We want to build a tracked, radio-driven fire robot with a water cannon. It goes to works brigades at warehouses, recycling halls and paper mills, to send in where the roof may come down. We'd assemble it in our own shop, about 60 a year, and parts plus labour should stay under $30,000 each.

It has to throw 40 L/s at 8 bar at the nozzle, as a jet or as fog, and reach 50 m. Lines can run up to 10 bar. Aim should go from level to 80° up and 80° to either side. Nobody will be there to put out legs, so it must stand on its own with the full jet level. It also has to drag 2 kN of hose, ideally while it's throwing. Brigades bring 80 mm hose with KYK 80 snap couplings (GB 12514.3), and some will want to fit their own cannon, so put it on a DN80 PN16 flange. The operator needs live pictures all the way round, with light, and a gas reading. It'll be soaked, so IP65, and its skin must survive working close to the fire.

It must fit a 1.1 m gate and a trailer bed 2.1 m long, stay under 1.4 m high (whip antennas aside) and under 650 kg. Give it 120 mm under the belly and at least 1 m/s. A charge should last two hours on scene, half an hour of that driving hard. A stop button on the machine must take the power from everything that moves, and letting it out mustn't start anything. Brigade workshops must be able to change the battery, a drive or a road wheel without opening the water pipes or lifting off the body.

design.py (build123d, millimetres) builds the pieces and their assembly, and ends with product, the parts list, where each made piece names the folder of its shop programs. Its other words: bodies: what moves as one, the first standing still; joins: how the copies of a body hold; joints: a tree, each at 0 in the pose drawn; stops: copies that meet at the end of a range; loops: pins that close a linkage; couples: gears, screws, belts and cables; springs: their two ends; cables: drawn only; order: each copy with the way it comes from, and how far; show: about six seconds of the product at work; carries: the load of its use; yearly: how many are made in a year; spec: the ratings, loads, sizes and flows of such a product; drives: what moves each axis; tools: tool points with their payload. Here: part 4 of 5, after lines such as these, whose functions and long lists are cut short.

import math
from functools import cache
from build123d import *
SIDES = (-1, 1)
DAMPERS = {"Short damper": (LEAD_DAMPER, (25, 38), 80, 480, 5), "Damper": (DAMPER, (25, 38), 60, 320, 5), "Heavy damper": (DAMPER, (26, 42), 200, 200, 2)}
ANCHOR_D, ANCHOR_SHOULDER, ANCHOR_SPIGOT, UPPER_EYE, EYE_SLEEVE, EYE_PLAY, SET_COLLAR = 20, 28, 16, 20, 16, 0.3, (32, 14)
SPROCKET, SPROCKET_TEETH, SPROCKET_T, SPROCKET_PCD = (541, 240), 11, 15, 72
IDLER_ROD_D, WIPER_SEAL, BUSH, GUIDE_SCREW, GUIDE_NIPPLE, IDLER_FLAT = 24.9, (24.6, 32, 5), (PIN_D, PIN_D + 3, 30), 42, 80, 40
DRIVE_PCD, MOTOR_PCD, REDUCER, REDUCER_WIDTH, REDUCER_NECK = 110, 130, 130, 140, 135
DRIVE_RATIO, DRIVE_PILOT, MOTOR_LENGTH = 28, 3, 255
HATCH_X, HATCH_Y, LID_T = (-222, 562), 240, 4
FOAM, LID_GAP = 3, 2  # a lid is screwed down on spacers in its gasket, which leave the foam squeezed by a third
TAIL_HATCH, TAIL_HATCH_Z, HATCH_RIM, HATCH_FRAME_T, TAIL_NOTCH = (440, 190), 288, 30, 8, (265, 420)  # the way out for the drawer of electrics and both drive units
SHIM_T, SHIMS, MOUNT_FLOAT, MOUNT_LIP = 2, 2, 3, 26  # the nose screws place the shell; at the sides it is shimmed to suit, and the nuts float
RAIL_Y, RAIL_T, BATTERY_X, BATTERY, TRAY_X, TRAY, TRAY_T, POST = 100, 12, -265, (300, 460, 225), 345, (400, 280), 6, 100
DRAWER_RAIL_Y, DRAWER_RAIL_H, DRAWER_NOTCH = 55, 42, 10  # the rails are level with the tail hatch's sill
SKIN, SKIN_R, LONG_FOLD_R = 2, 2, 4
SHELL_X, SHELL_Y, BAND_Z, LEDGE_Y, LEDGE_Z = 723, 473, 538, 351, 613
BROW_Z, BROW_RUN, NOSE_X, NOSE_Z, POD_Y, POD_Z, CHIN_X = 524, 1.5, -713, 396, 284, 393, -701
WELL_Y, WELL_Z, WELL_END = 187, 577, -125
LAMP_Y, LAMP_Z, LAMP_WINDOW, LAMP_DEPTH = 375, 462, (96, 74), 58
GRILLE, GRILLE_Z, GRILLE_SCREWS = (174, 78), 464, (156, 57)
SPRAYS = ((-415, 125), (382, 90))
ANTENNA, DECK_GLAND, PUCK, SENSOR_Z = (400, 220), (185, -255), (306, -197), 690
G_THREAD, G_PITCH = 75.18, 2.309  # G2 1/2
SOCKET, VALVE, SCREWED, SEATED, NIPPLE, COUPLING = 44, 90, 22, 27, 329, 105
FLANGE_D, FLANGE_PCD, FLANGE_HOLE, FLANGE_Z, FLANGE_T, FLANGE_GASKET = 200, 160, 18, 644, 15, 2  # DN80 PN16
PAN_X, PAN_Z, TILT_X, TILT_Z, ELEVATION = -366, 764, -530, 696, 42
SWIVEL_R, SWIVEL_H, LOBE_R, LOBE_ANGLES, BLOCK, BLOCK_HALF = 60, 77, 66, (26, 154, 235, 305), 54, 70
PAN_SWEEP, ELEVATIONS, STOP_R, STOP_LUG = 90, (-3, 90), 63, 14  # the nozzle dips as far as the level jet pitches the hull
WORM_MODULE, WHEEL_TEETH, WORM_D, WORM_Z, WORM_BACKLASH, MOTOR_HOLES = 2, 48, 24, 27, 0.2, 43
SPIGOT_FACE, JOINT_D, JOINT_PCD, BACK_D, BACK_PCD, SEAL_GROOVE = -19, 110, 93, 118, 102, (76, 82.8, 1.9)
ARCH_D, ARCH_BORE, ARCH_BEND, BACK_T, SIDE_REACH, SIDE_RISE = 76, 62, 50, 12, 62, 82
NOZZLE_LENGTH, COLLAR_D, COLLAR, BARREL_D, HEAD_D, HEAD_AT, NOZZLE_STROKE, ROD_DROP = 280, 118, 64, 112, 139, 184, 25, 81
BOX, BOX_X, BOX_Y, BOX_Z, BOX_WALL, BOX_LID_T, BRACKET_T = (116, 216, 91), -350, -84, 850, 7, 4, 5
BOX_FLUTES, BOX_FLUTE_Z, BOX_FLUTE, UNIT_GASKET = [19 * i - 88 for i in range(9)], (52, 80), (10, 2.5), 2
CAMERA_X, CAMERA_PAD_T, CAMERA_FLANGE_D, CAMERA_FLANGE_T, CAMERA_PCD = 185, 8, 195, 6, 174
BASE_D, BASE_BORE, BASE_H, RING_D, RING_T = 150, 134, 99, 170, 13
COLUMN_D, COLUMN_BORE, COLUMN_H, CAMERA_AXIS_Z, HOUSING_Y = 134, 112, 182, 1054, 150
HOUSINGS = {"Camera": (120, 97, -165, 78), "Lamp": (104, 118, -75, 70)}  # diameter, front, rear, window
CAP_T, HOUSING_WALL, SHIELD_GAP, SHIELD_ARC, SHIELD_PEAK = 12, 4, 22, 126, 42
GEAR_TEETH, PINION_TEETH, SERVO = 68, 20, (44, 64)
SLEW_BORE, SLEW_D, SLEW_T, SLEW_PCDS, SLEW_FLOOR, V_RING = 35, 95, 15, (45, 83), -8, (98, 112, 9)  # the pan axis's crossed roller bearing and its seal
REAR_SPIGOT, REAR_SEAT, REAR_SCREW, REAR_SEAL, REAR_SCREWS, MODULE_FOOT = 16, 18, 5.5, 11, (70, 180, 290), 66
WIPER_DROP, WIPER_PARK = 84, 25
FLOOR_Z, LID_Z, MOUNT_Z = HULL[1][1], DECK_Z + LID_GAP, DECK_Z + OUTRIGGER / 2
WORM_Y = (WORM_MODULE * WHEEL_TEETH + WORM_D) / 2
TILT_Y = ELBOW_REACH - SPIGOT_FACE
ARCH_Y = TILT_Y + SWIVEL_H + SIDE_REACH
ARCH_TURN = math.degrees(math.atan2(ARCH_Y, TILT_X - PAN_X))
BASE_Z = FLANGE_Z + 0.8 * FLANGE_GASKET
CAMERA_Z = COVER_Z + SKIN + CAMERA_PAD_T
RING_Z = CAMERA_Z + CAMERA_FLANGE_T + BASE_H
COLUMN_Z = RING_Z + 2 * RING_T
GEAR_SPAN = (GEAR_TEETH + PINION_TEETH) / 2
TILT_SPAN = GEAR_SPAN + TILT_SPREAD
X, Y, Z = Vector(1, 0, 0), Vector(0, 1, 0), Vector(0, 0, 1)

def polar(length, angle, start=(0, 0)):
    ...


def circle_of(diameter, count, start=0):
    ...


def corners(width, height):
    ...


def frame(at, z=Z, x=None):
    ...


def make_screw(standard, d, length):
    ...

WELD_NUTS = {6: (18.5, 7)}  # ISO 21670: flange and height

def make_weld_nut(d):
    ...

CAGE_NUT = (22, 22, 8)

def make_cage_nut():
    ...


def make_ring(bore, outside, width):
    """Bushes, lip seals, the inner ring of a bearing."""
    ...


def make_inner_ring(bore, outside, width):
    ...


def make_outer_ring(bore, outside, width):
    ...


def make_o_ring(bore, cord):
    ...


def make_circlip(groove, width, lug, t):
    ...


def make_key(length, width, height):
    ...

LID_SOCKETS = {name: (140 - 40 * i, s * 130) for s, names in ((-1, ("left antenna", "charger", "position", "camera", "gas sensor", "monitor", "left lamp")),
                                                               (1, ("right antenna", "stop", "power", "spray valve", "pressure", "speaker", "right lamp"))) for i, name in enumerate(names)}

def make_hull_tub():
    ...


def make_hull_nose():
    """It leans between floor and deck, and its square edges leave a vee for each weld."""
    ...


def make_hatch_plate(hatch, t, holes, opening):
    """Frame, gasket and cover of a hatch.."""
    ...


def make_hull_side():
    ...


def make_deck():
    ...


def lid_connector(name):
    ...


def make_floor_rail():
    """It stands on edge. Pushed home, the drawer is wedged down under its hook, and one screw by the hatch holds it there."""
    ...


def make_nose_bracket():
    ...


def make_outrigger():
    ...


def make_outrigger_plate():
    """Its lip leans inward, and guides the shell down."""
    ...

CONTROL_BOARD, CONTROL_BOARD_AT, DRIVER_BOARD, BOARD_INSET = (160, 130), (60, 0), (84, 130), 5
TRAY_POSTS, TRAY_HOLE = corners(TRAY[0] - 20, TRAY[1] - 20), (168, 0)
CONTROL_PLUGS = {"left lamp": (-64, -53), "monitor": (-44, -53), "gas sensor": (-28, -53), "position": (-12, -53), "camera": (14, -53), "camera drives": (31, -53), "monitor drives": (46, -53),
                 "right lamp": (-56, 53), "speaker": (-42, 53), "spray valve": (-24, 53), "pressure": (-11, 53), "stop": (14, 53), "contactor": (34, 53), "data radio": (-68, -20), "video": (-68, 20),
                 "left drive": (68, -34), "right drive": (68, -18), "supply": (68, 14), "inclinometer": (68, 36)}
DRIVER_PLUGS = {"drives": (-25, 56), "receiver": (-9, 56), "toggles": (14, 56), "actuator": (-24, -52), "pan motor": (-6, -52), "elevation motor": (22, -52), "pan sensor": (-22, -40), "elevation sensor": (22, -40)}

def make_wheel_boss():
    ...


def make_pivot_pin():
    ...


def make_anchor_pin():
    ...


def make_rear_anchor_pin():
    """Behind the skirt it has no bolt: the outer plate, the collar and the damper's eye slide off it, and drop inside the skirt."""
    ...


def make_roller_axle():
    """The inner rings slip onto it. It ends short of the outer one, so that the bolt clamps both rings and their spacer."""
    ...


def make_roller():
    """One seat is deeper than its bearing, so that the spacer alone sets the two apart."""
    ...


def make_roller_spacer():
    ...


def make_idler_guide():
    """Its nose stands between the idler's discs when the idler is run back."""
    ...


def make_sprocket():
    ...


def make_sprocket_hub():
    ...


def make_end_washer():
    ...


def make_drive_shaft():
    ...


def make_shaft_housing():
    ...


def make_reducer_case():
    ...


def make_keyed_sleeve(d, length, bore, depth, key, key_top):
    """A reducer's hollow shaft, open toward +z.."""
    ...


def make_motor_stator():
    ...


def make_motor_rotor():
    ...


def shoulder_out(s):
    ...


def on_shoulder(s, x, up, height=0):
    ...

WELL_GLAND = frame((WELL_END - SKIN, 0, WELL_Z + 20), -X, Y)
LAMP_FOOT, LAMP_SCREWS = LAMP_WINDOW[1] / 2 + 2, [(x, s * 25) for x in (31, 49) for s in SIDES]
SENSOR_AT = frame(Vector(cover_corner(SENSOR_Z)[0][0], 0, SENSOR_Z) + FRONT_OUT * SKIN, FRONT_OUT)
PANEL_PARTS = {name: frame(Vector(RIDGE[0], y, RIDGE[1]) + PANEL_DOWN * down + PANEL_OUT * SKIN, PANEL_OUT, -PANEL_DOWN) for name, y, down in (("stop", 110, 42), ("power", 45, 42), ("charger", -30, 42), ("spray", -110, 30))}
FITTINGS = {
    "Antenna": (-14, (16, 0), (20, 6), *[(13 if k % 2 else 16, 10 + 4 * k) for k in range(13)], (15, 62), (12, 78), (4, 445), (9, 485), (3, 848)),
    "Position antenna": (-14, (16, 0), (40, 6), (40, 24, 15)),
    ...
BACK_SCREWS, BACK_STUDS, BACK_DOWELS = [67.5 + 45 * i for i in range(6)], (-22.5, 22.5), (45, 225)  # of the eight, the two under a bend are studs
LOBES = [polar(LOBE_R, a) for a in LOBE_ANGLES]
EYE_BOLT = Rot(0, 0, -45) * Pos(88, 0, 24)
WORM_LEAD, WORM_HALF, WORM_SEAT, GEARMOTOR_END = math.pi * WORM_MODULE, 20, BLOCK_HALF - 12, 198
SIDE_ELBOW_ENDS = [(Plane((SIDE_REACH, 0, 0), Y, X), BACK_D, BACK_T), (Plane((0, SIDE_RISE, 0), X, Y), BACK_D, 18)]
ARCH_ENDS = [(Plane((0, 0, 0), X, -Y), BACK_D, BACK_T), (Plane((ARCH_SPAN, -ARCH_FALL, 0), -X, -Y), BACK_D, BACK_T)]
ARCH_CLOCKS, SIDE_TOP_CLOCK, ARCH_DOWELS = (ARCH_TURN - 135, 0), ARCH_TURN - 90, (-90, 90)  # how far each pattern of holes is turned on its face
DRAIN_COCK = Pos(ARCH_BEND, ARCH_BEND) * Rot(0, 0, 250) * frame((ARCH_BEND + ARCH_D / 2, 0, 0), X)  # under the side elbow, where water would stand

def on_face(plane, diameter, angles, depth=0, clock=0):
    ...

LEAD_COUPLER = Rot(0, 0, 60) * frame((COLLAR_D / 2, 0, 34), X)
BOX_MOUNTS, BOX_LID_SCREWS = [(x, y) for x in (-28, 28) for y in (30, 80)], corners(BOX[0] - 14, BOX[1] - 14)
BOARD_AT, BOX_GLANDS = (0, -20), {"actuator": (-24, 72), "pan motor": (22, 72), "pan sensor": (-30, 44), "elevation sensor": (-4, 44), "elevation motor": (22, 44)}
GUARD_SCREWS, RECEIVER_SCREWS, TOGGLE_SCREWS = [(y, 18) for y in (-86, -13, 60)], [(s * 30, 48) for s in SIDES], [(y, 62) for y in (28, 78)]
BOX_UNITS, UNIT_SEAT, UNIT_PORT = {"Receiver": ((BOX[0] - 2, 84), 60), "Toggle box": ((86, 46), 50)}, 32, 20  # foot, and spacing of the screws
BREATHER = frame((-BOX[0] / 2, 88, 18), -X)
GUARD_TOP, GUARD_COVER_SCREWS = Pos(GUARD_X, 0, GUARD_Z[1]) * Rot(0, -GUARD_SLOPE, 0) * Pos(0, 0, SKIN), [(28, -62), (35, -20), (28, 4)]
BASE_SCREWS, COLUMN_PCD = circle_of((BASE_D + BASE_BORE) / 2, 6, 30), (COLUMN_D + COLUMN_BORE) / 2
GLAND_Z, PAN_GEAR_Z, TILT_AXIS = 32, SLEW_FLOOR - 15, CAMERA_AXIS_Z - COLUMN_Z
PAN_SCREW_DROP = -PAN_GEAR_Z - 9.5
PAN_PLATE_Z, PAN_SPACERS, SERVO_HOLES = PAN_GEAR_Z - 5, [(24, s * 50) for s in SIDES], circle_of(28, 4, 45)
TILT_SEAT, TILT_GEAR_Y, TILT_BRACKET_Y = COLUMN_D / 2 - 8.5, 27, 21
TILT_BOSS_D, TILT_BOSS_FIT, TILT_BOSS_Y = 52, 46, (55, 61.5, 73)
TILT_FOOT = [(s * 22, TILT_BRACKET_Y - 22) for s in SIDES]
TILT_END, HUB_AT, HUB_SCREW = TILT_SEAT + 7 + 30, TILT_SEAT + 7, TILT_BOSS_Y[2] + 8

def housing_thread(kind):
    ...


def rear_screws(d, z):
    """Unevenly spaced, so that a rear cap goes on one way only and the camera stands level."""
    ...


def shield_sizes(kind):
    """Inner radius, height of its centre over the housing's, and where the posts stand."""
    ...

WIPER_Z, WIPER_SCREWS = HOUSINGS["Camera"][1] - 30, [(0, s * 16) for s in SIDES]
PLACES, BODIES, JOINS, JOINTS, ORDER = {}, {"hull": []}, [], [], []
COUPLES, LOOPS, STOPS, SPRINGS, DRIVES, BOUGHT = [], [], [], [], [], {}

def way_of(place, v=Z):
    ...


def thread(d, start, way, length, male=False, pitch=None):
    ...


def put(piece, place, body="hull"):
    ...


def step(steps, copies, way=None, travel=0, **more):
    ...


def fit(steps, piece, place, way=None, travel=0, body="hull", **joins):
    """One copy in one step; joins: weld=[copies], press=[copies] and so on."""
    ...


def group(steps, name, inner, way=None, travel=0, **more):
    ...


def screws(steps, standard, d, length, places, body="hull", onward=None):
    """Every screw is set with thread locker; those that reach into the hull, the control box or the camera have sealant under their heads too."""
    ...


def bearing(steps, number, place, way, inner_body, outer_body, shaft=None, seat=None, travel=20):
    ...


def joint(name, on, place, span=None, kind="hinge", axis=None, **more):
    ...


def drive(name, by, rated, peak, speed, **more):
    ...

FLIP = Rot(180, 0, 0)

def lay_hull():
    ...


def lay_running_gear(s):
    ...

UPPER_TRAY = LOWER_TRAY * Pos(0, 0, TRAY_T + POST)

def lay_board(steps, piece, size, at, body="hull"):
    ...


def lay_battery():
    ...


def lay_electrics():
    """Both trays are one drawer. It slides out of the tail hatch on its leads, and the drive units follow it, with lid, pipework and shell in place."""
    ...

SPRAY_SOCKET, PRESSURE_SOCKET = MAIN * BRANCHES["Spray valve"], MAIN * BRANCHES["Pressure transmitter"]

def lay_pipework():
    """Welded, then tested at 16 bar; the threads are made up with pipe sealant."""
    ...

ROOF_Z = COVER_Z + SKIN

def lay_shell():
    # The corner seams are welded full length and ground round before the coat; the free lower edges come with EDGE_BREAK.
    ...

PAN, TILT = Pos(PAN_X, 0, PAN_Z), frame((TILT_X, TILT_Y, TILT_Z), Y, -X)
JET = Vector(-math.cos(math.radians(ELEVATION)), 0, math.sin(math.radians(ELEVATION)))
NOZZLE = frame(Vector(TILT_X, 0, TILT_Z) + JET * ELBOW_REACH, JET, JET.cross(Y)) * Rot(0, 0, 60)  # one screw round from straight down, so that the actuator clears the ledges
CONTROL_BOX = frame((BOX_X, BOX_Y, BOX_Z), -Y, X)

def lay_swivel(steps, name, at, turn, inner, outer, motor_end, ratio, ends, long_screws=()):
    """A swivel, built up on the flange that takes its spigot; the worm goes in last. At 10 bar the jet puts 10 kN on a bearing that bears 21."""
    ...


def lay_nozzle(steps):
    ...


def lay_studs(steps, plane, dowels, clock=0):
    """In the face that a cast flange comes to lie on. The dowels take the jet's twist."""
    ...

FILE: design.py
def bolt_flange(steps, plane, clock=0):
    screws(steps, "ISO4762", 6, 20, [p * FLIP for p in on_face(plane, BACK_PCD, BACK_SCREWS, BACK_T - 1, clock)], "pan")
    for s, seat in zip(SIDES, on_face(plane, BACK_PCD, BACK_STUDS, BACK_T - 1, clock)):
        step(steps, put("Nut M6", seat * FLIP * Rot(0, 0, 30), "pan"), path=[list(plane.z_dir * -8), list(plane.y_dir * s * 60)])


def lay_monitor():
    pan, foot, steps = "pan", Pos(PAN_X, 0, BASE_Z), []
    # The driver board keeps both positions through a stop and with the power off, and nothing moves at a start. The axes seek their home sensors
    # only on the operator's command, with no pressure in the pipe. Beyond 30 to either side the controller lets the nozzle dip below level only with its sleeve forward.
    slew, lift = [-PAN_SWEEP, PAN_SWEEP], [end - ELEVATION for end in ELEVATIONS]
    joint(pan, "hull", PAN, slew)
    joint("elevation", pan, TILT, lift)
    fit(steps, "Monitor base", foot)
    screws(steps, "ISO4017", 16, 60, [foot * Pos(*p, 24) for p in circle_of(FLANGE_PCD, 8, 22.5)])
    fit(steps, "Eye bolt", foot * EYE_BOLT, Z, 15)
    lay_swivel(steps, pan, PAN, 0, "hull", pan, 1, -WHEEL_TEETH, slew[::-1], LOBES[2:])
    fit(steps, "Box bracket", PAN, Z, 20, pan)
    screws(steps, "ISO4762", 6, 90, [PAN * Pos(*p, SWIVEL_H + BRACKET_T) for p in LOBES[2:]], pan)

    arch, unit = frame((PAN_X, 0, PAN_Z + SWIVEL_H), Vector(*polar(1, ARCH_TURN - 90)), Vector(*polar(1, ARCH_TURN))), []
    side = frame((TILT_X, ARCH_Y, TILT_Z), -X, -Y)
    fit(unit, "Nozzle elbow", frame((TILT_X, 0, TILT_Z), Y.cross(JET), Y), body="elevation")
    lay_swivel(unit, "elevation", TILT, ELEVATION, "elevation", pan, -1, WHEEL_TEETH, lift)
    back, inlet, outlet = (Plane(at * plane.location) for at, (plane, *_) in zip((side, arch, arch), (SIDE_ELBOW_ENDS[0], *ARCH_ENDS)))
    lay_studs(unit, back, BACK_DOWELS)
    fit(unit, "Side elbow", side, Y, 25, pan)
    bolt_flange(unit, back)
    fit(unit, "Drain cock", side * DRAIN_COCK, way_of(side * DRAIN_COCK), 12, pan)
    fit(unit, "O-ring 76x2.5", Pos(TILT_X, ARCH_Y, TILT_Z + SIDE_RISE - 0.95), Z, 10, pan)
    lay_studs(unit, outlet, ARCH_DOWELS)
    lay_studs(steps, inlet, ARCH_DOWELS, ARCH_CLOCKS[0])
    fit(steps, "Monitor arch", arch, Z, 25, pan)
    bolt_flange(steps, inlet, ARCH_CLOCKS[0])
    group(steps, "monitor head", unit, path=[[0, 0, -20], [-400, 0, 0]])
    bolt_flange(steps, outlet)
    lay_nozzle(steps)

    box = CONTROL_BOX
    fit(steps, "Control box", box, -Y, 30, pan)
    screws(steps, "ISO4762", 5, 12, [box * Pos(*p, BOX_WALL) for p in BOX_MOUNTS], pan)
    lay_board(steps, "Driver board", DRIVER_BOARD, box * Pos(*BOARD_AT, BOX_WALL), pan)
    step(steps, [put("Box gland", box * frame((x, -BOX[1] / 2, z), -Y), pan) for x, z in BOX_GLANDS.values()], -Z, 10)
    for piece, wall in (("Receiver", box * frame((0, BOX[1] / 2, RECEIVER_SCREWS[0][1]), Y, X)), ("Toggle box", box * frame((BOX[0] / 2, 53, TOGGLE_SCREWS[0][1]), X, Y))):
        at = wall * Pos(0, 0, 0.8 * UNIT_GASKET)
        fit(steps, f"{piece} gasket", wall, way_of(at), 20, pan)
        fit(steps, piece, at, way_of(at), 20, pan)
        screws(steps, "ISO4762", 4, 40, [at * Pos(s * BOX_UNITS[piece][1] / 2, 0, UNIT_SEAT) for s in SIDES], pan)
    fit(steps, "Box gasket", box * Pos(0, 0, BOX[2]), -Y, 20, pan)
    step(steps, [put("Gasket spacer M4", box * Pos(*p, BOX[2]), pan) for p in BOX_LID_SCREWS], -Y, 10)
    fit(steps, "Box lid", box * Pos(0, 0, BOX[2] + LID_GAP), -Y, 20, pan)
    screws(steps, "ISO7380", 4, 12, [box * Pos(*p, BOX[2] + LID_GAP + BOX_LID_T) for p in BOX_LID_SCREWS], pan)
    unit, up = [], way_of(GUARD_TOP)
    fit(unit, "Drive guard", Pos(), body=pan)
    fit(unit, "Guard cover", GUARD_TOP, up, 20, pan)
    screws(unit, "ISO4762", 4, 10, [GUARD_TOP * Pos(*p, SKIN) for p in GUARD_COVER_SCREWS], pan)
    step(unit, [put("Nut M4", GUARD_TOP * Pos(*p, -SKIN) * FLIP, pan) for p in GUARD_COVER_SCREWS], -up, 10)
    group(steps, "guard", unit, path=[[-20, 0, 0], [0, -260, 0]])
    screws(steps, "ISO4762", 4, 8, [box * frame((-BOX[0] / 2 - SKIN, y, z), -X) for y, z in GUARD_SCREWS], pan)
    fit(steps, "Breather", box * BREATHER, -X, 12, pan)
    fit(ORDER, "Flange gasket", Pos(PAN_X, 0, FLANGE_Z), Z, 20)
    group(ORDER, "monitor", steps, Z, 80)
    for x, y in circle_of(FLANGE_PCD, 8, 22.5):
        step(ORDER, put("Nut M16", Pos(PAN_X + x, y, FLANGE_Z - FLANGE_T) * FLIP), path=[[0, 0, -22], *([[x, y, 0], [180 - 2 * x, math.copysign(150, y) - 2 * y, 0]] if x > -40 else [[x, 0, 0]]), [0, 0, 30]])


RING, COLUMN = Pos(CAMERA_X, 0, RING_Z), Pos(CAMERA_X, 0, COLUMN_Z)
HOUSING_AT = {kind: frame((CAMERA_X, s * HOUSING_Y, CAMERA_AXIS_Z), -X, Z) for kind, s in zip(HOUSINGS, SIDES)}


def lay_servo(steps, name, at, carrier, gear):
    """A servo actuator behind its 3 mm plate, with the pinion that meets the gear."""
    body, spin, way = f"{name} motor", at * Rot(0, 0, 180 / PINION_TEETH), way_of(at)
    by = step(steps, [put("Servo case", at, carrier), put("Servo shaft", spin, body)], -way, 30)
    screws(steps, "ISO4762", 3, 8, [at * Pos(*p, 3) for p in SERVO_HOLES], carrier)
    pinion = fit(steps, "Camera pinion", spin * Pos(0, 0, 7.5), way, 20, body)
    screws(steps, "ISO4026", 3, 5, [spin * frame((7.5, 0, 18), X)], body)
    joint(body, carrier, at)
    COUPLES.append({"follows": body, "drive": name, "ratio": -GEAR_TEETH / PINION_TEETH, "between": [pinion, gear]})
    drive(name, by, 6, 6.6, 10, brake=True)


def lay_housing(steps, kind, s):
    body, at, unit = "camera tilt", HOUSING_AT[kind], []
    d, front, rear, _ = HOUSINGS[kind]
    _, rise, posts = shield_sizes(kind)
    hub = frame((CAMERA_X, 0, CAMERA_AXIS_Z), Y * s, Z)
    tube = fit(unit, f"{kind} tube", at * Rot(0, 0, 0 if s < 0 else 180), body=body)
    fit(unit, f"{kind} hub", hub, Y * -s, 20, body, weld=[tube])
    for z in posts:
        fit(unit, "Shield post", at * frame((d / 2, 0, z), X), Z, 10, body, weld=[tube])
    wiper = at * Pos(-WIPER_DROP, 0, WIPER_Z)
    if kind == "Camera":
        fit(unit, "Wiper bracket", wiper, -Z, 20, body, weld=[tube])
        fit(unit, "Grommet", at * frame((-d / 2 - 0.5, 0, 0), X), -Z, 10, body, glue=[tube])
    seal, back, nose = f"O-ring {housing_thread(kind) - 2}x1.5", [], []
    fit(back, f"{kind} rear cap", at * Pos(0, 0, rear + CAP_T) * FLIP, body=body)
    fit(back, f"O-ring {d - 2 * HOUSING_WALL - 3}x2", at * Pos(0, 0, rear + CAP_T + REAR_SEAL + 1.4), -X, 20, body)
    fit(back, f"{kind} module", at * Pos(0, 0, rear + CAP_T), -X, 20, body)
    screws(back, "ISO4762", 4, 8, [at * Pos(k * MODULE_FOOT / 2, 0, rear + CAP_T + 3) for k in SIDES], body)
    group(unit, f"{kind} rear", back, X, front - rear)
    screws(unit, "ISO10642", 4, 8, [at * p for p in rear_screws(d, rear + CAP_T + REAR_SCREW)], body)
    cap = fit(nose, f"{kind} front cap", at * Pos(0, 0, front - CAP_T), body=body)
    fit(nose, seal, at * Pos(0, 0, front - CAP_T - 1.25), X, 20, body)
    fit(nose, f"{kind} window", at * Pos(0, 0, front), -X, 15, body, glue=[cap])
    group(unit, f"{kind} front", nose, -X, 20)
    if kind == "Camera":
        by = step(unit, [put("Wiper drive", wiper, body), put("Wiper arm", wiper * Rot(0, 0, WIPER_PARK), "wiper")], -Z, 40)
        screws(unit, "ISO4762", 4, 12, [wiper * Pos(*p, 5) for p in WIPER_SCREWS], body)
        joint("wiper", body, wiper, [-2 * WIPER_PARK, 0])
        drive("wiper", by, 1, 2, 60)
    fit(unit, f"{kind} sunshield", at * Pos(rise, 0, 0), Z, 30, body)
    screws(unit, "ISO7380", 4, 8, [at * frame((d / 2 + SHIELD_GAP + 1, 0, z), X) for z in posts], body)
    group(steps, f"{kind} housing", unit, Y * s, 40)
    screws(steps, "ISO4026", 6, 10, [hub * frame((21.5, 0, HUB_SCREW), X)], body)


def lay_camera():
    """The faces of its flange, base, column and lid, and the housings' hubs, are sealed with liquid gasket."""
    pan, tilt, head, unit = "camera pan", "camera tilt", [], []
    axle = frame((CAMERA_X, 0, CAMERA_AXIS_Z), Y, Z)
    joint(pan, "hull", RING, [-180, 180])
    joint(tilt, pan, axle, [-60, 60])
    spindle = fit(head, "Pan spindle", RING, body=pan)
    race = RING * Pos(0, 0, RING_T - SLEW_T)
    step(head, [put("Pan bearing inner", race, pan), put("Pan bearing outer", race)], -Z, 40)
    screws(head, "ISO10642", 4, 25, [COLUMN * Pos(*p, 3) for p in circle_of(SLEW_PCDS[0], 8, 22.5)], pan)
    fit(head, "V-ring", RING * Pos(0, 0, RING_T), -Z, 50, pan, press=[spindle])
    bracket = fit(head, "Tilt bracket", COLUMN * frame((0, 0, 3), Z, Y), Z, 20, pan)
    fit(head, "Bracket grommet", COLUMN * Pos(0, 0, 3), Z, 10, pan, glue=[bracket])
    screws(head, "ISO4762", 4, 10, [COLUMN * Pos(*p, 6) for p in TILT_FOOT], pan)
    lay_servo(head, tilt, axle * Pos(-TILT_SPAN, 0, TILT_BRACKET_Y - 3), pan, "Camera gear-1")
    column = fit(head, "Camera column", COLUMN, Z, 150, pan)
    screws(head, "ISO10642", 4, 20, [RING * Pos(*p, RING_T + 1) * FLIP for p in circle_of(COLUMN_PCD, 6)], pan)
    fit(head, "Camera gear", axle * Pos(0, 0, TILT_GEAR_Y - 1), Z, 80, tilt)
    shaft = fit(head, "Tilt shaft", axle, Y, 170, tilt)
    screws(head, "ISO4026", 4, 8, [axle * frame((19.5, 0, TILT_GEAR_Y + 8.5), X)], tilt)
    fit(head, "Shaft grommet", axle * frame((0, 7, 0), Y), X, 10, tilt, glue=[shaft])
    for end in (axle, axle * FLIP):
        boss = fit(head, "Tilt boss", end, way_of(end), 45, pan, glue=[column])  # retaining compound, which seals it too
        bearing(head, 6805, end * Pos(0, 0, TILT_SEAT), way_of(end), tilt, pan, shaft, boss, 40)
        fit(head, "Tilt seal", end * Pos(0, 0, TILT_BOSS_Y[2] - 7), way_of(end), 35, pan, press=[boss])
    fit(head, "Column lid", COLUMN * Pos(0, 0, COLUMN_H), Z, 15, pan)
    screws(head, "ISO10642", 4, 12, [COLUMN * Pos(*p, COLUMN_H + 7) for p in circle_of(COLUMN_PCD, 6)], pan)

    foot, plate_at, motor = Pos(CAMERA_X, 0, CAMERA_Z), RING * Pos(0, 0, PAN_PLATE_Z), []
    fit(unit, "Bearing plate", RING)
    base = fit(unit, "Camera base", foot * Pos(0, 0, CAMERA_FLANGE_T), -Z, 20)
    fit(unit, "Rating plate", foot * Pos(0, 0, CAMERA_FLANGE_T) * Rot(0, 0, 180), -X, 20, glue=[base])
    screws(unit, "ISO10642", 4, 20, [RING * Pos(*p, RING_T) for p in BASE_SCREWS])
    group(unit, "camera head", head, Z, 50)
    screws(unit, "ISO10642", 4, 20, [RING * Pos(*p, SLEW_FLOOR) * FLIP for p in circle_of(SLEW_PCDS[1], 8, 22.5)])
    gear = fit(unit, "Camera gear", RING * Pos(0, 0, PAN_GEAR_Z), -Z, 90, pan)
    screws(unit, "ISO4026", 4, 8, [RING * frame((19.5, 0, -PAN_SCREW_DROP), X)], pan, lambda place: [X * 70])
    screws(unit, "ISO4026", 6, 6, [RING * frame((BASE_D / 2 - 0.5, 0, -PAN_SCREW_DROP), X)])
    fit(motor, "Pan motor plate", plate_at)
    lay_servo(motor, pan, plate_at * Pos(GEAR_SPAN, 0, -3), "hull", gear)
    _, rotor = step(motor, [put("Slip ring stator", plate_at * Pos(0, 0, -3)), put("Slip ring rotor", plate_at * Pos(0, 0, -3), pan)], -Z, 30)
    fit(motor, "Drive sleeve", plate_at * Pos(0, 0, 7), Z, 15, pan, press=[rotor, spindle])
    screws(motor, "ISO4762", 3, 6, [plate_at * Pos(0, s * 16, -6) * FLIP for s in SIDES])
    step(unit, [put("Plate spacer", plate_at * Pos(*p)) for p in PAN_SPACERS], -Z, 110)
    group(unit, "pan motor", motor, -Z, 100)
    screws(unit, "ISO4762", 4, 30, [plate_at * Pos(*p, -3) * FLIP for p in PAN_SPACERS])
    fit(unit, "Camera flange", foot, -Z, 20)
    screws(unit, "ISO10642", 4, 12, [foot * Pos(*p) * FLIP for p in BASE_SCREWS])
    fit(unit, "Flameproof gland", foot * frame((0, 2 - BASE_D / 2, CAMERA_FLANGE_T + GLAND_Z), -Y), -Y, 15)
    group(ORDER, "camera", unit, Z, 30)
    screws(ORDER, "ISO4017", 8, 16, [foot * Pos(*p, CAMERA_FLANGE_T) for p in circle_of(CAMERA_PCD, 6)], onward=lambda place: [place.position - foot.position])
    for kind, s in zip(HOUSINGS, SIDES):
        lay_housing(ORDER, kind, s)


lay_hull()
for hand in SIDES:
    lay_running_gear(hand)
lay_electrics()
lay_battery()
lay_pipework()
lay_shell()
lay_monitor()
lay_camera()


# ================================================================ materials, bought parts, cables

TURQUOISE, BLACK, RED, BLACK_ANODISED, POLISHED = "#35d0d0 paint", "#151517 paint", "#7a1a1c paint", "#1a1a1e anodised aluminium", "polished stainless steel"
STEEL, STRONG, SHEET, STAINLESS, ALUMINIUM, SOFT_ALUMINIUM = "mild steel S235", "structural steel S355", "steel DC01", "stainless steel 304", "aluminium 6061-T6", "aluminium 5052-H32"
MADE = {
    (STEEL, BLACK): "Hull tub, Hull nose, Hull side, Deck, Floor rail, Nose bracket, Outrigger, Outrigger plate, Wheel boss, Arm hub, Arm plate, Crank plate, Outer plate, Hatch frame, Hatch cover, Belly frame, Belly cover, Battery rail",
    (STRONG, BLACK): "Box bracket",
    (STRONG, "chrome"): "Idler rod",
    (STRONG, RED): "Drive guard, Guard cover",
    (STEEL, "#2a2a2c zinc steel"): "Idler guide, Pivot spacer, Anchor spacer, End washer",
    ("steel C45", "zinc steel"): "Pivot pin, Roller axle, Roller spacer, Wheel axle, Sprocket, Shaft housing",
    ("steel C45", "#b5a25e zinc steel"): "Sprocket hub",
    ("alloy steel 42CrMo4", "zinc steel"): "Anchor pin, Rear anchor pin",
    ("alloy steel 42CrMo4", "chrome"): "Eye sleeve, Long eye sleeve",
    ("alloy steel 42CrMo4", "steel"): "Drive shaft, Worm, Camera pinion",
    (ALUMINIUM, BLACK_ANODISED): "Wheel disc, Large wheel disc, Roller, Nozzle body, Nozzle sleeve, Nozzle head, Nozzle baffle, Control box, Worm cover, Swivel cap",
    (ALUMINIUM, RED): "Monitor base, Swivel housing",
    ("aluminium A356", RED): "Monitor arch, Side elbow",
    ("aluminium A356", "#451418 paint"): "Nozzle elbow",
    (SOFT_ALUMINIUM, "aluminium"): "Lid, Lower tray, Upper tray, Pan motor plate, Tilt bracket, Rating plate",
    (SOFT_ALUMINIUM, BLACK): "Sleeve lug",
    (SOFT_ALUMINIUM, "#b8c6d2 paint"): "Box lid",
    (SHEET, TURQUOISE): "Shell nose, Shell side left, Shell side right, Shell tail, Well floor, Pod cheek, Lamp bracket, Grille, Cover roof, Cover side left, Cover side right, Switch panel, Panel cheek left, Panel cheek right",
    (STEEL, TURQUOISE): "Shell pad, Side rail, Front rail, Rail post, Rail plug, Cover rail, Roof rib, Camera pad",
    (STAINLESS, "stainless steel"): "Riser, Main pipe, Cross pipe, Riser flange, Pedestal top, Pedestal leg, Pipe stand, Branch socket, Inlet socket, Inlet nipple, Swivel spigot, Nozzle spider, Nozzle stem, Tilt shaft, Shell shim",
    (STAINLESS, POLISHED): "Camera flange, Camera base, Bearing plate, Pan spindle, Camera column, Column lid, Tilt boss, Shield post, Wiper bracket, "
                           + ", ".join(f"{kind} {part}" for kind in HOUSINGS for part in ("tube", "hub", "front cap", "rear cap", "sunshield")),
    ("brass C360", "brass"): "Pivot cap, Camera gear, Plate spacer",
    ("phosphor bronze", "bronze"): "Worm wheel",
    ("rubber EPDM", "black rubber"): "Flange gasket, Receiver gasket, Toggle box gasket",
    ("foam", "black rubber"): "Lid gasket, Hatch gasket, Belly gasket, Box gasket",  # soft closed-cell EPDM
    ("FR4", "green plastic"): "Control board, Driver board",
}
PIECES = {name: {"folder": name.lower().replace(" ", "_"), "material": material, "finish": finish} for (material, finish), names in MADE.items() for name in names.split(", ")}
PIECES["Inlet socket"]["threads"] = [thread(G_THREAD, (0, 0, SOCKET), -Z, SCREWED, pitch=G_PITCH)]
PIECES["Inlet nipple"]["threads"] = [thread(G_THREAD, (0, 0, z), way, SEATED + 2, True, G_PITCH) for z, way in ((0, Z), (NIPPLE, -Z))]
for kind, (_, front, rear, _) in HOUSINGS.items():
    PIECES[f"{kind} tube"]["threads"] = [thread(housing_thread(kind), (0, 0, front - CAP_T - 3), -Z, 11, pitch=1.5)]
    PIECES[f"{kind} front cap"]["threads"] = [thread(housing_thread(kind), (0, 0, -12), Z, 9, True, 1.5)]


def buy(name, what, finish="steel", material="steel", grams=None, **more):
    BOUGHT[name] = {"bought": what, "finish": finish, "material": material, **({"grams": grams} if grams else {}), **more}


for name in PLACES:
    if name.startswith("O-ring"):
        BOUGHT[name] = {"bought": "ORING " + name.split()[1]}
    elif name.startswith("Bearing 6"):
        number = name.split()[1]
        if size := {"6007": "35x62x14", "61914": "70x100x16"}.get(number):
            buy(name, f"sealed ball bearing {number}-2RS {size}")
        else:
            BOUGHT[name] = {"bought": f"BEARING {number}"}  # sealed, 2RS
BOUGHT.update({"Home magnet": {"bought": "MAGNET 4x5"}, "Dowel 6x16": {"bought": "ISO2338 6x16"}, "Nut M4": {"bought": "ISO4032 M4"}, "Nut M6": {"bought": "ISO4032 M6"},
               "Lock nut M10": {"bought": "ISO7040 M10"}, "Thin nut M16": {"bought": "ISO4035 M16"}, "Nut M16": {"bought": "ISO4032 M16"}, "Panel nut M10": {"bought": "ISO4035 M10"},
               "Panel nut M16": {"bought": "ISO4035 M16x1.5"}, "Cable gland": {"bought": "GLAND M16", "finish": "chrome"}, "Box gland": {"bought": "GLAND M12", "finish": "black plastic"}})
for d, (_, height) in WELD_NUTS.items():
    buy(f"Weld nut M{d}", f"hexagon weld nut with flange ISO 21670 M{d}", threads=[thread(d, (0, 0, 0), Z, height)])
for d, size in ((4, "4.3 x 7 x 2"), (6, "6.4 x 12 x 2")):
    buy(f"Gasket spacer M{d}", f"spacer washer {size}", "stainless steel", STAINLESS)
buy("Roof plug", "rubber blanking plug for a 16 hole", TURQUOISE, "rubber EPDM")
buy("Drive sleeve", "rubber sleeve 7.5 x 14.4 x 8", "black rubber", "rubber NBR")
buy("Panel nut M22", "lock nut M22x1.5", threads=[thread(22, (0, 0, 0), Z, 5, pitch=1.5)])
for size, standard in (("8x7x50", "DIN 6885"), ("10x8x40", "DIN 6885"), ("8x5x20", "DIN 6885-3")):
    buy(f"Key {size}", f"parallel key {standard} {size}")
for size in (35, 70):
    buy(f"Circlip {size}", f"circlip DIN 471 {size}", "blackened steel", "spring steel", flexible=True)
for name in ("Pivot bush", "Guide bush"):
    buy(name, "wrapped PTFE-lined bush 25x28x30", "bronze", "bronze")
buy("Rod wiper", "press-in rod wiper 25x32x5 NBR", "black rubber", "rubber NBR")

buy("Set collar", "set collar DIN 705 A 20", "stainless steel", STAINLESS, threads=[thread(6, (SET_COLLAR[0] / 2, 0, SET_COLLAR[1] / 2), -X, 6)])
buy("Cage nut M6", f"weld-on cage nut M6, floating {MOUNT_FLOAT} each way", threads=[thread(6, (0, 0, 0), Z, CAGE_NUT[2])])
buy("Eye bolt", "eye bolt M6", "stainless steel", STAINLESS, threads=[thread(6, (0, 0, 0), -Z, 12, True)])
buy("Shaft seal", "double lip shaft seal 42x62x7 NBR", "black rubber", "rubber NBR")
buy("Track", "endless rubber track 150 x 60 x 48 with steel cords and bars", "#1c1c1c rubber", "rubber", 15000)
for kind, (length, _, rate, preload, _) in DAMPERS.items():  # standing, each wheel bears 500 to 600 N; under the level jet the last one bears 1600
    for part, grams in (("body", 220), ("rod", 130), ("spring", 300 if kind == "Heavy damper" else 170)):
        buy(f"{kind} {part}", f"coil-over damper {length} mm, {rate} N/mm, preloaded {preload} N, with bump and rebound stops and sealed PTFE-lined eyes", "blackened steel", "spring steel" if part == "spring" else "steel", grams)
MOTOR_FACE = frame((-REDUCER_NECK, 0, -REDUCER_WIDTH / 2), -X, Y)
REDUCER_NAME, MOTOR_NAME = f"right-angle planetary reducer {DRIVE_RATIO}:1, 130 frame, keyed input bore 19, hollow output 30", "brushless servo motor 48 V 2 kW 3000 rpm 6.4 Nm, with encoder and 24 V spring brake"
buy("Reducer case", REDUCER_NAME, "grey paint", "aluminium", 10500, threads=[thread(8, (*p, 0), -Z, 20) for p in circle_of(DRIVE_PCD, 6)] + [thread(8, (MOTOR_FACE * Pos(*p)).position, X, 18) for p in circle_of(MOTOR_PCD, 4, 45)])
buy("Reducer output", REDUCER_NAME)
buy("Reducer input", REDUCER_NAME)
buy("Motor stator", MOTOR_NAME, BLACK, "aluminium", 7000)
buy("Motor rotor", MOTOR_NAME, grams=2600)
buy("Battery", "LiFePO4 battery pack 48 V 80 Ah in a steel case, with protection board, thermistors and keyed plugs", "#2f4f7f paint", grams=42000)
buy("Motor driver", "servo driver 48 V 50 A, 120 A peak, CAN, with brake output", BLACK_ANODISED, "aluminium", 1100)
buy("Converter", "DC-DC converter 48 V to 24 V 20 A", "aluminium", "aluminium", 600)
buy("Contactor", "sealed contactor 150 A with precharge, coil 24 V", "black plastic", "PA6", 430)
buy("Fuse holder", "ANL fuse 125 A in its holder", "black plastic", "PA6", 150)
buy("Data radio", "data radio 433 MHz 24 V 5 W", "aluminium", "aluminium", 220)
buy("Video transmitter", "COFDM video transmitter 24 V 10 W", "aluminium", "aluminium", 300)
buy("Inclinometer", "two-axis inclinometer 24 V, CAN", BLACK_ANODISED, "aluminium", 110)
for name, d, length, stud in (("Tray post", 6, POST, 8), ("Board post", 3, 10, 4)):
    buy(name, f"hexagon spacer M{d} x {length}, male-female", "brass", "brass", threads=[thread(d, (0, 0, 0), -Z, stud, True), thread(d, (0, 0, length), -Z, 2.2 * d)])
buy("Pipe elbow", "butt-weld elbow DN80 short radius 88.9 x 3", "stainless steel", STAINLESS)
buy("Pipe tee", "butt-weld tee DN80 88.9 x 3", "stainless steel", STAINLESS)
buy("Check valve", "in-line check valve G2 1/2 PN16", "stainless steel", STAINLESS, 1900, threads=[thread(G_THREAD, (0, 0, 0), -Z, SCREWED, True, G_PITCH), thread(G_THREAD, (0, 0, VALVE), -Z, SCREWED, pitch=G_PITCH)])
SNAP_COUPLING = "male snap fire hose coupling KYK 80 GB 12514.3 PN16, with push ring, female G2 1/2"
buy("Hose coupling", SNAP_COUPLING, "brass", "brass", threads=[thread(G_THREAD, (0, 0, 0), Z, SCREWED, pitch=G_PITCH)])
buy("Push ring", SNAP_COUPLING, "brass", "brass")
buy("Spray valve", "solenoid valve 24 V 8 W with five push-in outlets", "brass", "brass", 300, threads=[thread(12, (0, 0, 0), -Z, 10, True)])
buy("Drain valve", "ball drip valve M12, which opens when the pressure has gone", "brass", "brass", 50, threads=[thread(12, (0, 0, 0), -Z, 10, True)])
buy("Pressure transmitter", "pressure transmitter 0 to 16 bar, 24 V, 4 to 20 mA, IP67", "stainless steel", STAINLESS, 90, threads=[thread(12, (0, 0, 0), -Z, 10, True)])
buy("Drain cock", "drain cock M10x1 PN16", "brass", "brass", 60, threads=[thread(10, (0, 0, 0), -Z, 7, True, 1)])
buy("Breather", "membrane breather M12x1.5 IP67, with spray hood", "black plastic", "PA6", 15, threads=[thread(12, (0, 0, 0), -Z, 8, True, 1.5)])
buy("Lead coupler", "keyed cable coupler IP67 on an M6 stud", "black plastic", "PA6", 25, threads=[thread(6, (0, 0, 0), -Z, 8, True)])
for name, what, finish, material, grams, d in (("Antenna", "whip antenna with loading coil", "#3a3a3c paint", STAINLESS, 130, 16), ("Position antenna", "GNSS receiver puck 24 V, RS-485", "black plastic", "PA6", 50, 16),
                                               ("Gas sensor", "gas and temperature probe 24 V, RS-485", "stainless steel", STAINLESS, 150, 22), ("Stop button", "latching emergency stop button 22 mm IP67", "#c0281e plastic", "PA6", 70, 22),
                                               ("Power switch", "key switch 22 mm IP67", "#25304a plastic", "PA6", 60, 22), ("Charging socket", "charging socket 48 V 30 A IP67 with cap", "black plastic", "PA6", 60, 22),
                                               ("Lid connector", "keyed circular bulkhead socket M16 with its cable plug, 10 A IP67", "chrome", "brass", 60, 16),
                                               ("Antenna connector", "coaxial bulkhead socket M16 with its cable plug, type N IP67", "chrome", "brass", 70, 16),
                                               ("Charge connector", "keyed circular bulkhead socket M20 with its cable plug, 40 A IP67", "chrome", "brass", 100, 20),
                                               ("Hull breather", "membrane breather M20x1.5 IP67 with O-ring, 12 L/min at 7 kPa", "chrome", "brass", 40, 20),
                                               ("Flameproof gland", "flameproof cable gland M20", POLISHED, STAINLESS, 200, 20), ("Spray head", "angled cooling spray head", POLISHED, STAINLESS, 300, 22)):
    buy(name, what, finish, material, grams, threads=[thread(d, (0, 0, 0), -Z, 14, True, 1.5)])
buy("Spray nozzle", "bulkhead fan spray nozzle with push-in inlet", TURQUOISE, "brass", 25, threads=[thread(10, (0, 0, -SKIN), Z, 14, True)])
for name, size in (("Grommet", "8 x 3"), ("Shaft grommet", "12 x 10"), ("Bracket grommet", "14 x 12"), ("Tray grommet", "40 x 34")):
    buy(name, f"rubber lead-through sleeve {size}", "black rubber", "rubber EPDM")
buy("Head lamp", "LED work lamp 24 V 18 W IP67", "chrome", "aluminium", 380, threads=[thread(6, (y, LAMP_FOOT, -x), -Y, 12) for x, y in LAMP_SCREWS])
buy("Speaker", "weatherproof speaker with microphone 24 V 15 W", "black plastic", "ABS", 350, threads=[thread(5, (*p, 0), -Z, 8) for p in corners(*GRILLE_SCREWS)])
GEARMOTOR, CAMERA_SERVO = "geared DC motor 24 V 45 W 80 rpm 3 Nm IP67, with encoder", "servo actuator 44 x 64, 24 V 1 A 2.2 Nm: frameless motor, 51:1 strain wave gear, RS-485 driver, absolute encoder and power-off brake"
buy("Gearmotor case", GEARMOTOR, "#3c1416 paint", grams=1450)
buy("Gearmotor shaft", GEARMOTOR)
buy("Home sensor", "Hall sensor M8 24 V", "stainless steel", STAINLESS, 15, threads=[thread(8, (0, 0, 0), -Z, 8, True)])
buy("Grease nipple", "grease nipple DIN 71412 M8", "zinc steel", threads=[thread(8, (0, 0, 0), -Z, 6, True)])
ACTUATOR = "linear actuator 24 V 15 W 400 N, stroke 25, IP67"
buy("Actuator case", ACTUATOR, "black plastic", "aluminium", 520)
buy("Actuator rod", ACTUATOR, "blackened steel", STAINLESS, 80, threads=[thread(6, (0, 0, HEAD_AT - 5), -Z, 14)])
buy("Receiver", "CAN bus node and radio receiver 24 V, with plug", "black plastic", "PA6", 450)
buy("Toggle box", "switch box with three toggles IP67", "black plastic", "PA6", 220)
buy("Servo case", CAMERA_SERVO, "blackened steel", grams=300, threads=[thread(3, (*p, 0), -Z, 7) for p in SERVO_HOLES])
buy("Servo shaft", CAMERA_SERVO)
for ring, pcd in zip(("inner", "outer"), SLEW_PCDS):  # 3 g on the camera's head is 90 Nm
    buy(f"Pan bearing {ring}", "sealed crossed roller bearing 35x95x15, both rings tapped M4, static moment 700 Nm", threads=[thread(4, (*p, 0), Z, SLEW_T) for p in circle_of(pcd, 8, 22.5)])
buy("V-ring", "V-ring seal VA-100 NBR", "black rubber", "rubber NBR")
buy("Tilt seal", "double lip shaft seal 28x40x7 NBR", "black rubber", "rubber NBR")
for part, grams in (("stator", 30), ("rotor", 10)):
    buy(f"Slip ring {part}", "capsule slip ring 22 mm, 18 ways 2 A", "black plastic", "PA6", grams)
buy("Camera module", "zoom camera module 24 V 8 W, RS-485, with separately fed wiper relay", "black plastic", "aluminium", 650)
buy("Lamp module", "seven-LED lamp 24 V 14 W", "#dfe6ee paint", "aluminium", 380)
for kind in HOUSINGS:
    buy(f"{kind} window", f"tempered sight glass {HOUSINGS[kind][3]} x 6", "clear", "glass")
buy("Wiper drive", "wiper motor 24 V 5 W with arm and blade", POLISHED, STAINLESS, 450, threads=[thread(4, (*p, 0), -Z, 10) for p in WIPER_SCREWS])
buy("Wiper arm", "wiper motor 24 V 5 W with arm and blade", POLISHED, STAINLESS, 40)

CABLES = []


def cable(d, *points, finish="black rubber"):  # the blue ones are the cooling spray's hoses, and clips every 250 mm are left out
    """Straight runs with round corners. Among the points, a name is the body that carries those after it, and a number their bend radius."""
    body, bend, stops, run = "hull", 3.2 * d, [], []
    for p in points:
        if isinstance(p, str):
            body = p
        elif isinstance(p, int):
            bend = p
        else:
            stops.append((body, Vector(p), bend))
    for i, (body, p, bend) in enumerate(stops):
        before, after = p - stops[max(i - 1, 0)][1], stops[min(i + 1, len(stops) - 1)][1] - p
        if not 0 < i < len(stops) - 1 or before.get_angle(after) < 1:
            run.append((body, p, (before + after).normalized()))
            continue
        room = min(before.length * (0.98 if i == 1 else 0.49), after.length * (0.98 if i == len(stops) - 2 else 0.49))
        back = min(bend * math.tan(math.radians(before.get_angle(after) / 2)), room)
        run += [(body, p - before.normalized() * back, before.normalized()), (body, p + after.normalized() * back, after.normalized())]
    CABLES.append({"d": d, "finish": finish, "through": [[body, [round(v, 1) for v in p], [round(v, 3) for v in way]] for body, p, way in run]})


def spiral(start, knee, end, radius, turns):
    """Corners of a coiled lead about a curve from start to end."""
    start, knee, end, points = Vector(start), Vector(knee), Vector(end), []
    for k in range(4 * turns + 1):
        f = k / (4 * turns)
        a, b = start + (knee - start) * f, knee + (end - knee) * f
        points.append(Plane(a + (b - a) * f, x_dir=Y.cross(b - a), z_dir=b - a).from_local_coords(polar(radius * math.sqrt(2), 90 * k)))
    return points


def plug(name):
    return (UPPER_TRAY * Pos(*CONTROL_BOARD_AT, TRAY_T + 18) * Pos(*CONTROL_PLUGS[name])).position


def under_lid(name):
    """The inner end of a lid connector."""
    return (*LID_SOCKETS[name], LID_Z + LID_T + FITTINGS[lid_connector(name)][0])


def over_lid(name, height):
    """From the plug of a lid connector straight up."""
    return [(*LID_SOCKETS[name], z) for z in (LID_Z + LID_T + FITTINGS[lid_connector(name)][-1][-1], height)]


def tail_of(piece, place, reach):
    """A point behind a panel fitting, and its inner end."""
    return [(place * Pos(0, 0, FITTINGS.get(piece, (-20,))[0] - k)).position for k in (reach, 0)]


def from_battery(y):
    """A loop ahead of the drawer, which pays out as the drawer is drawn."""
    return [(x, y, z) for x, z in ((BATTERY_END, 360), (110, 360), (110, 290), (-75, 290), (-75, 220), (20, 220))]


def in_box(x, y, z):
    return (CONTROL_BOX * Pos(x, y, z)).position


def box_plug(name, height=0):
    return in_box(BOARD_AT[0] + DRIVER_PLUGS[name][0], BOARD_AT[1] + DRIVER_PLUGS[name][1], BOX_WALL + 18 + height)


def out_of_box(name, drop):
    x, z = BOX_GLANDS[name]
    aside = [in_box(x, -BOX[1] / 2 + 16, z)] if x != BOARD_AT[0] + DRIVER_PLUGS[name][0] else []
    return ["pan", box_plug(name), box_plug(name, z - BOX_WALL - 18), *aside, in_box(x, -BOX[1] / 2 - drop, z)]


#   48 V: battery, 80 Ah, 125 A through the fuse, 25 mm2; the contactor feeds both motor drivers by 16 mm2 (2 x 46 A rated, 2 x 110 A for 3 s).
#   48 V auxiliary: the battery's own fused outlet, 15 A, to the converter, which the key switch enables; its charging port, 30 A in 2 x 4 mm2, to the rear socket.
#   24 V: converter, 20 A, to the control board, which fuses each branch at 0.1 to 2 A. The board's own 5 V goes to no socket.
#   24 V for drives: from the board's stop relay, 16 A, fused for the monitor's motors at 7 A, the camera's servos and wiper at 3 A and each brake at 1.5 A.
# Track motors: each has a motor driver, three phase leads of 10 mm2, a brake cable and an encoder cable; the brakes' 24 V comes from the board.
#   The drivers and the inclinometer have a CAN bus that stays inside the hull.
#   spring brakes close; video, lamps, sensors and the monitor's logic stay on. Pulling the button out starts nothing: only the operator's reset draws the latch in.
# Every lead that leaves the hull parts at a connector in the lid. Those to the rear cover have 300 mm to spare and those to the control board 450, tied in a loop
# Monitor: both 24 V rails and a CAN bus of its own go to the receiver and on to the driver board, whose three H-bridges feed the pan motor, the elevation motor (each cable with
#   its encoder) and, by the coiled lead, the nozzle's actuator; the two home sensors and the toggles go to its inputs.
# Camera: 24 V for drives and an RS-485 bus of its own go to the pan motor and through the slip ring to the tilt motor, and the same 24 V for drives to the wiper's relay; 24 V, that bus and video to the camera and the lamp.
# Head lamps, spray valve and contactor: MOSFET outputs of the board. Gas sensor and position receiver: a second RS-485 bus. Every bus bears a short to 24 V.
# Pressure transmitter: a 4 to 20 mA input. Data radio: a serial port. Speaker: 24 V and the sound of the video link.
BATTERY_END, RISE_X, TRAY_Z, RED_LEAD, BLUE_HOSE = BATTERY_X + BATTERY[0] / 2, TRAY_X + TRAY_HOLE[0], FLOOR_Z + DRAWER_RAIL_H + TRAY_T, "#c0281e rubber", "#2060c0 rubber"
MOTOR_END = SPROCKET[0] - REDUCER_NECK - MOTOR_LENGTH
for name in CONTROL_PLUGS:
    if (socket := name.removesuffix(" drives")) in LID_SOCKETS:
        cable(6 if socket in ("monitor", "camera") else 5, plug(name), (plug(name).X, plug(name).Y, 392), (*LID_SOCKETS[socket], 392), under_lid(socket))
cable(10, *from_battery(70), (130, 70, 280), (330, 70, 280), (415, 85, 280), (415, 85, TRAY_Z + 36), finish=RED_LEAD)
cable(10, (495, 85, 228), (540, 85, 228), (540, 20, 245), (477, 20, 245), finish=RED_LEAD)
cable(6, *from_battery(-70), (130, -70, 276), (410, -104, 276), (410, -90, TRAY_Z + 40))
cable(6, (470, -40, TRAY_Z + 40), (470, -40, 270), (RISE_X + 2, 0, 274), (RISE_X + 2, 0, 360), plug("supply") + Z * 34, plug("supply"))
cable(3, plug("contactor"), plug("contactor") + Z * 40, (RISE_X + 9, 9, 366), (RISE_X + 9, 9, 292), (460, 20, 292), (460, 20, TRAY_Z + 72))
cable(4, plug("inclinometer"), plug("inclinometer") + Z * 28, (425, 108, 354), (425, 108, 332))
for s, side, radio in zip(SIDES, ("left", "right"), ("data radio", "video")):
    cable(8, (423, 20 + s * 12, 235), (400, 20 + s * 12, 235), (378, s * 32, 235), (355, s * 32, 235), finish=RED_LEAD)
    cable(8, *from_battery(s * 40), (110, s * 40, 235), (185, s * 40, 235))
    for k, d in enumerate((7, 7, 7, 5, 5)):
        cable(d, (185, s * 95, 213 + 9 * k), (-80, s * 95, 213 + 9 * k), (-80, s * 214, 216 + 12 * k), (MOTOR_END, s * 214, 216 + 12 * k))
    cable(4, plug(f"{side} drive"), plug(f"{side} drive") + Z * 24, (RISE_X - 6, s * 9, 350), (RISE_X - 6, s * 9, 286), (340, s * 30, 286), (340, s * 30, TRAY_Z + 55))
    cable(4, plug(radio), plug(radio) + Z * 30, (326, s * 64, 356), (326, s * 64, 324), (300, s * 64, 324))
    x, y = LID_SOCKETS[f"{side} antenna"]
    cable(5, (190, s * 92, 324), (-50, s * 92, 324), (-50, s * 92, 372), (x, s * 92, 372), (x, y, 372), under_lid(f"{side} antenna"))
    cable(5, *over_lid(f"{side} antenna", 640), (ANTENNA[0], s * ANTENNA[1], 640), tail_of("Antenna", Pos(ANTENNA[0], s * ANTENNA[1], ROOF_Z), 0)[0])
    x, y = LID_SOCKETS[f"{side} lamp"]
    cable(5, *over_lid(f"{side} lamp", 508), (x - 80, s * 220, 500), (-520, s * 220, 490), (-600, s * LAMP_Y, LAMP_Z), (LAMP_DEPTH - SHELL_X, s * LAMP_Y, LAMP_Z))
    for (x, up), k in zip(SPRAYS, SIDES):
        outlet = (SPRAY_SOCKET * Pos(k * 8, 0, 46)).position
        cable(6, outlet + Y * s * 22, outlet + Y * s * 60, (x - k * 150, s * 250, 590 if k > 0 else 545), *tail_of("Spray nozzle", frame(on_shoulder(s, x, up), shoulder_out(s)), 40), finish=BLUE_HOSE)
cable(6, (SPRAY_SOCKET * Pos(15, 0, 46)).position, (90, 0, 602), (470, -110, 640), *tail_of("Spray head", PANEL_PARTS["spray"], 22), finish=BLUE_HOSE)
cable(5, *over_lid("spray valve", 630), (SPRAY_SOCKET * Pos(0, 0, 86)).position + Y * 50, (SPRAY_SOCKET * Pos(0, 0, 86)).position + Y * 16)
cable(5, *over_lid("speaker", 520), (-560, 140, 520), (-620, 0, GRILLE_Z), (NOSE_X + 42, 0, GRILLE_Z))
cable(5, *over_lid("pressure", 680), *[(PRESSURE_SOCKET * Pos(0, 0, z)).position for z in (170, 100)])
cable(5, *over_lid("gas sensor", 670), *tail_of("Gas sensor", SENSOR_AT, 30))
cable(5, *over_lid("position", 670), (*PUCK, 670), tail_of("Position antenna", Pos(*PUCK, ROOF_Z), 0)[0])
cable(11, (BATTERY_END, LID_SOCKETS["charger"][1], 330), (*LID_SOCKETS["charger"], 330), under_lid("charger"))
cable(5, (430, -80, TRAY_Z + 40), (430, -80, 292), (260, 0, 292), (-60, 0, 292), (-60, 0, 380), (*LID_SOCKETS["power"], 380), under_lid("power"))
for name, piece, d in (("stop", "Stop button", 5), ("charger", "Charging socket", 11), ("power", "Power switch", 5)):
    behind, end = tail_of(piece, PANEL_PARTS[name], 22)
    cable(d, *over_lid(name, 615), (behind.X - 20, behind.Y, 660), behind, end)

LOOP_Z = WELL_Z + SKIN + 4.5  # the monitor's cable lies loose in the well, long enough for the whole pan
cable(8, *over_lid("monitor", WELL_Z + 20), (-60, 0, WELL_Z + 20), WELL_GLAND.position, (-205, 0, WELL_Z + 20), (-205, -165, LOOP_Z), (-440, -165, LOOP_Z), (-505, -112, LOOP_Z), (-516, -120, 640),
      "pan", 70, (-546, -146, 760), (-606, -135, 925), (-560, -114, 996), (-491, -114, 996))
for s, name in zip(SIDES, ("drives", "receiver")):
    cable(5, "pan", *[in_box(3 * s, y, RECEIVER_SCREWS[0][1]) for y in (BOX[1] / 2, 70)], box_plug(name, 26), box_plug(name))
cable(4, "pan", in_box(BOX[0] / 2, 53, TOGGLE_SCREWS[0][1]), in_box(20, 53, TOGGLE_SCREWS[0][1]), box_plug("toggles", 20), box_plug("toggles"))
cable(5, *out_of_box("actuator", 48), *spiral((-440, -148, 714), (-515, -136, 722), (-552, -126, 800), 15, 16), "elevation",
      *[(NOZZLE * LEAD_COUPLER * Pos(0, 0, z)).position for z in (50, 30)])
cable(5, "elevation", *[(NOZZLE * Pos(*p, 34)).position for p in (polar(COLLAR_D / 2 + 6, 50), (COLLAR_D / 2 + 24, 48), (COLLAR_D / 2 + 24, 24))])
cable(5, *out_of_box("pan motor", 46), (-250, -60, 696), 24, (-250, 10, 850), (-62, WORM_Y, 850), (-62, WORM_Y, PAN_Z + WORM_Z), (PAN_X + BLOCK_HALF + GEARMOTOR_END, WORM_Y, PAN_Z + WORM_Z))
cable(5, *out_of_box("elevation motor", 48), (-240, -70, 694), (-240, TILT_Y + WORM_Z, 694), (-240, TILT_Y + WORM_Z, TILT_Z + WORM_Y), (TILT_X + BLOCK_HALF + GEARMOTOR_END, TILT_Y + WORM_Z, TILT_Z + WORM_Y))
cable(4, *out_of_box("pan sensor", 40), (-268, -56, 706), (-268, 0, PAN_Z + WORM_Z), (PAN_X + SWIVEL_R + 22, 0, PAN_Z + WORM_Z))
cable(4, *out_of_box("elevation sensor", 36), (-258, -50, 708), (-258, 90, 708), (-380, TILT_Y + WORM_Z, TILT_Z), (TILT_X + SWIVEL_R + 22, TILT_Y + WORM_Z, TILT_Z))

LEAD_Z = CAMERA_Z + CAMERA_FLANGE_T + GLAND_Z
cable(8, *over_lid("camera", 690), (*DECK_GLAND, 690), (*DECK_GLAND, LEAD_Z + 10), (CAMERA_X, -180, LEAD_Z), (CAMERA_X, -11, LEAD_Z))
cable(3, (CAMERA_X + 11, 0, LEAD_Z), (CAMERA_X + GEAR_SPAN - SERVO[0] / 2, 0, LEAD_Z))
cable(3, "camera pan", (CAMERA_X, -3, RING_Z - 17), (CAMERA_X, -3, 950), (CAMERA_X, -28, 965), (CAMERA_X, -28, CAMERA_AXIS_Z - TILT_SPAN - SERVO[0] / 2))
for s, reach in zip(SIDES, (HOUSING_Y - 26, HOUSING_Y - 24)):
    cable(3, "camera pan", (CAMERA_X + s * 3, 2, RING_Z - 17), (CAMERA_X + s * 3, 2, 940), (CAMERA_X + 42, s * 2, 980), "camera tilt", (CAMERA_X + 42, s * 2, CAMERA_AXIS_Z), (CAMERA_X - 2, s * 2, CAMERA_AXIS_Z), (CAMERA_X, s * reach, CAMERA_AXIS_Z))
cable(3, "camera tilt", (CAMERA_X, -HOUSING_Y, CAMERA_AXIS_Z - 28), (CAMERA_X, -HOUSING_Y, CAMERA_AXIS_Z - WIPER_DROP + 23))
# The wiper's supply, from the servos' line to the relay in the camera module
cable(3, "camera pan", (CAMERA_X + 3.5, -1.5, RING_Z - 17), (CAMERA_X + 3.5, -1.5, 930), (CAMERA_X + 42, -5.5, 966),
      "camera tilt", *[(CAMERA_X + x, y, CAMERA_AXIS_Z - 3.2) for x, y in ((42, -5.5), (28, -5.5), (15, -1), (-2, -1), (0, 26 - HOUSING_Y))])

# From the pipe's pressure, the nozzle's angles and the slope, the controller caps the tracks' torque so that jet and hose together stay under 1700 Nm: on the flat that leaves
# 450 N of hose drag behind a level jet at 10 bar, 970 N at 8 bar, and the whole rated pull with the nozzle dry. Rated torque behind the level jet would give 2070 Nm.
WATER_BAR, JET_REACTION, HOSE_DRAG = 10, 2100, 2000  # the highest working pressure; newtons

if __name__ == "__main__":
    assembly = Compound(children=[
        *[place * make_hull_tub() for place in PLACES["Hull tub"]],  # Hull tub
        *[place * make_hull_nose() for place in PLACES["Hull nose"]],  # Hull nose
        *[place * make_floor_rail() for place in PLACES["Floor rail"]],  # Floor rail
        *[place * make_hatch_plate("belly", HATCH_FRAME_T, 6, True) for place in PLACES["Belly frame"]],  # Belly frame
        *[place * make_hull_side() for place in PLACES["Hull side"]],  # Hull side
        *[place * make_nose_bracket() for place in PLACES["Nose bracket"]],  # Nose bracket
        *[place * make_weld_nut(6) for place in PLACES["Weld nut M6"]],  # Weld nut M6
        *[place * make_hatch_plate("tail", HATCH_FRAME_T, 6, True) for place in PLACES["Hatch frame"]],  # Hatch frame
        *[place * make_deck() for place in PLACES["Deck"]],  # Deck
        *[place * make_outrigger() for place in PLACES["Outrigger"]],  # Outrigger
        *[place * make_outrigger_plate() for place in PLACES["Outrigger plate"]],  # Outrigger plate
        *[place * make_cage_nut() for place in PLACES["Cage nut M6"]],  # Cage nut M6
        *[place * make_screw("ISO4017", 10, 16) for place in PLACES["Hexagon bolt M10x16"]],  # Hexagon bolt M10x16
        *[place * make_pivot_pin() for place in PLACES["Pivot pin"]],  # Pivot pin
        *[place * make_screw("DIN6921", 10, 20) for place in PLACES["Flange bolt M10x20"]],  # Flange bolt M10x20
        *[place * make_anchor_pin() for place in PLACES["Anchor pin"]],  # Anchor pin
        *[place * make_rear_anchor_pin() for place in PLACES["Rear anchor pin"]],  # Rear anchor pin
        *[place * make_roller_axle() for place in PLACES["Roller axle"]],  # Roller axle
        *[place * make_idler_guide() for place in PLACES["Idler guide"]],  # Idler guide
        *[place * make_ring(*BUSH) for place in PLACES["Guide bush"]],  # Guide bush
        *[place * make_ring(*WIPER_SEAL) for place in PLACES["Rod wiper"]],  # Rod wiper
        *[place * make_screw("DIN6921", 12, 20) for place in PLACES["Flange bolt M12x20"]],  # Flange bolt M12x20
        *[place * make_reducer_case() for place in PLACES["Reducer case"]],  # Reducer case
        *[place * make_keyed_sleeve(50, 124.6, 30, 80, 8, 18.3) for place in PLACES["Reducer output"]],  # Reducer output
        *[place * make_keyed_sleeve(40, 104.5, 19, 50, 6, 12.3) for place in PLACES["Reducer input"]],  # Reducer input
        *[place * make_motor_stator() for place in PLACES["Motor stator"]],  # Motor stator
        *[place * make_motor_rotor() for place in PLACES["Motor rotor"]],  # Motor rotor
        *[place * make_screw("ISO4762", 8, 25) for place in PLACES["Cap screw M8x25"]],  # Cap screw M8x25
        *[place * make_shaft_housing() for place in PLACES["Shaft housing"]],  # Shaft housing
        *[place * make_inner_ring(35, 62, 14) for place in PLACES["Bearing 6007 inner"]],  # Bearing 6007 inner
        *[place * make_outer_ring(35, 62, 14) for place in PLACES["Bearing 6007 outer"]],  # Bearing 6007 outer
        *[place * make_ring(42, 62, 7) for place in PLACES["Shaft seal"]],  # Shaft seal
        *[place * make_drive_shaft() for place in PLACES["Drive shaft"]],  # Drive shaft
        *[place * make_circlip(33, 3.9, 5.6, 1.5) for place in PLACES["Circlip 35"]],  # Circlip 35
        *[place * make_key(50, 8, 7) for place in PLACES["Key 8x7x50"]],  # Key 8x7x50
        *[place * make_key(40, 10, 8) for place in PLACES["Key 10x8x40"]],  # Key 10x8x40
        *[place * make_o_ring(87, 3) for place in PLACES["O-ring 87x3"]],  # O-ring 87x3
        *[place * make_screw("ISO4762", 8, 35) for place in PLACES["Cap screw M8x35"]],  # Cap screw M8x35
        *[place * make_sprocket_hub() for place in PLACES["Sprocket hub"]],  # Sprocket hub
        *[place * make_sprocket() for place in PLACES["Sprocket"]],  # Sprocket
        *[place * make_screw("ISO4017", 10, 30) for place in PLACES["Hexagon bolt M10x30"]],  # Hexagon bolt M10x30
        *[place * make_end_washer() for place in PLACES["End washer"]],  # End washer
        *[place * make_roller() for place in PLACES["Roller"]],  # Roller
        *[place * make_roller_spacer() for place in PLACES["Roller spacer"]],  # Roller spacer
        *[place * make_inner_ring(17, 35, 10) for place in PLACES["Bearing 6003 inner"]],  # Bearing 6003 inner
        *[place * make_outer_ring(17, 35, 10) for place in PLACES["Bearing 6003 outer"]],  # Bearing 6003 outer
        *[place * make_screw("DIN6921", 10, 16) for place in PLACES["Flange bolt M10x16"]],  # Flange bolt M10x16
        *[place * make_wheel_boss() for place in PLACES["Wheel boss"]],  # Wheel boss
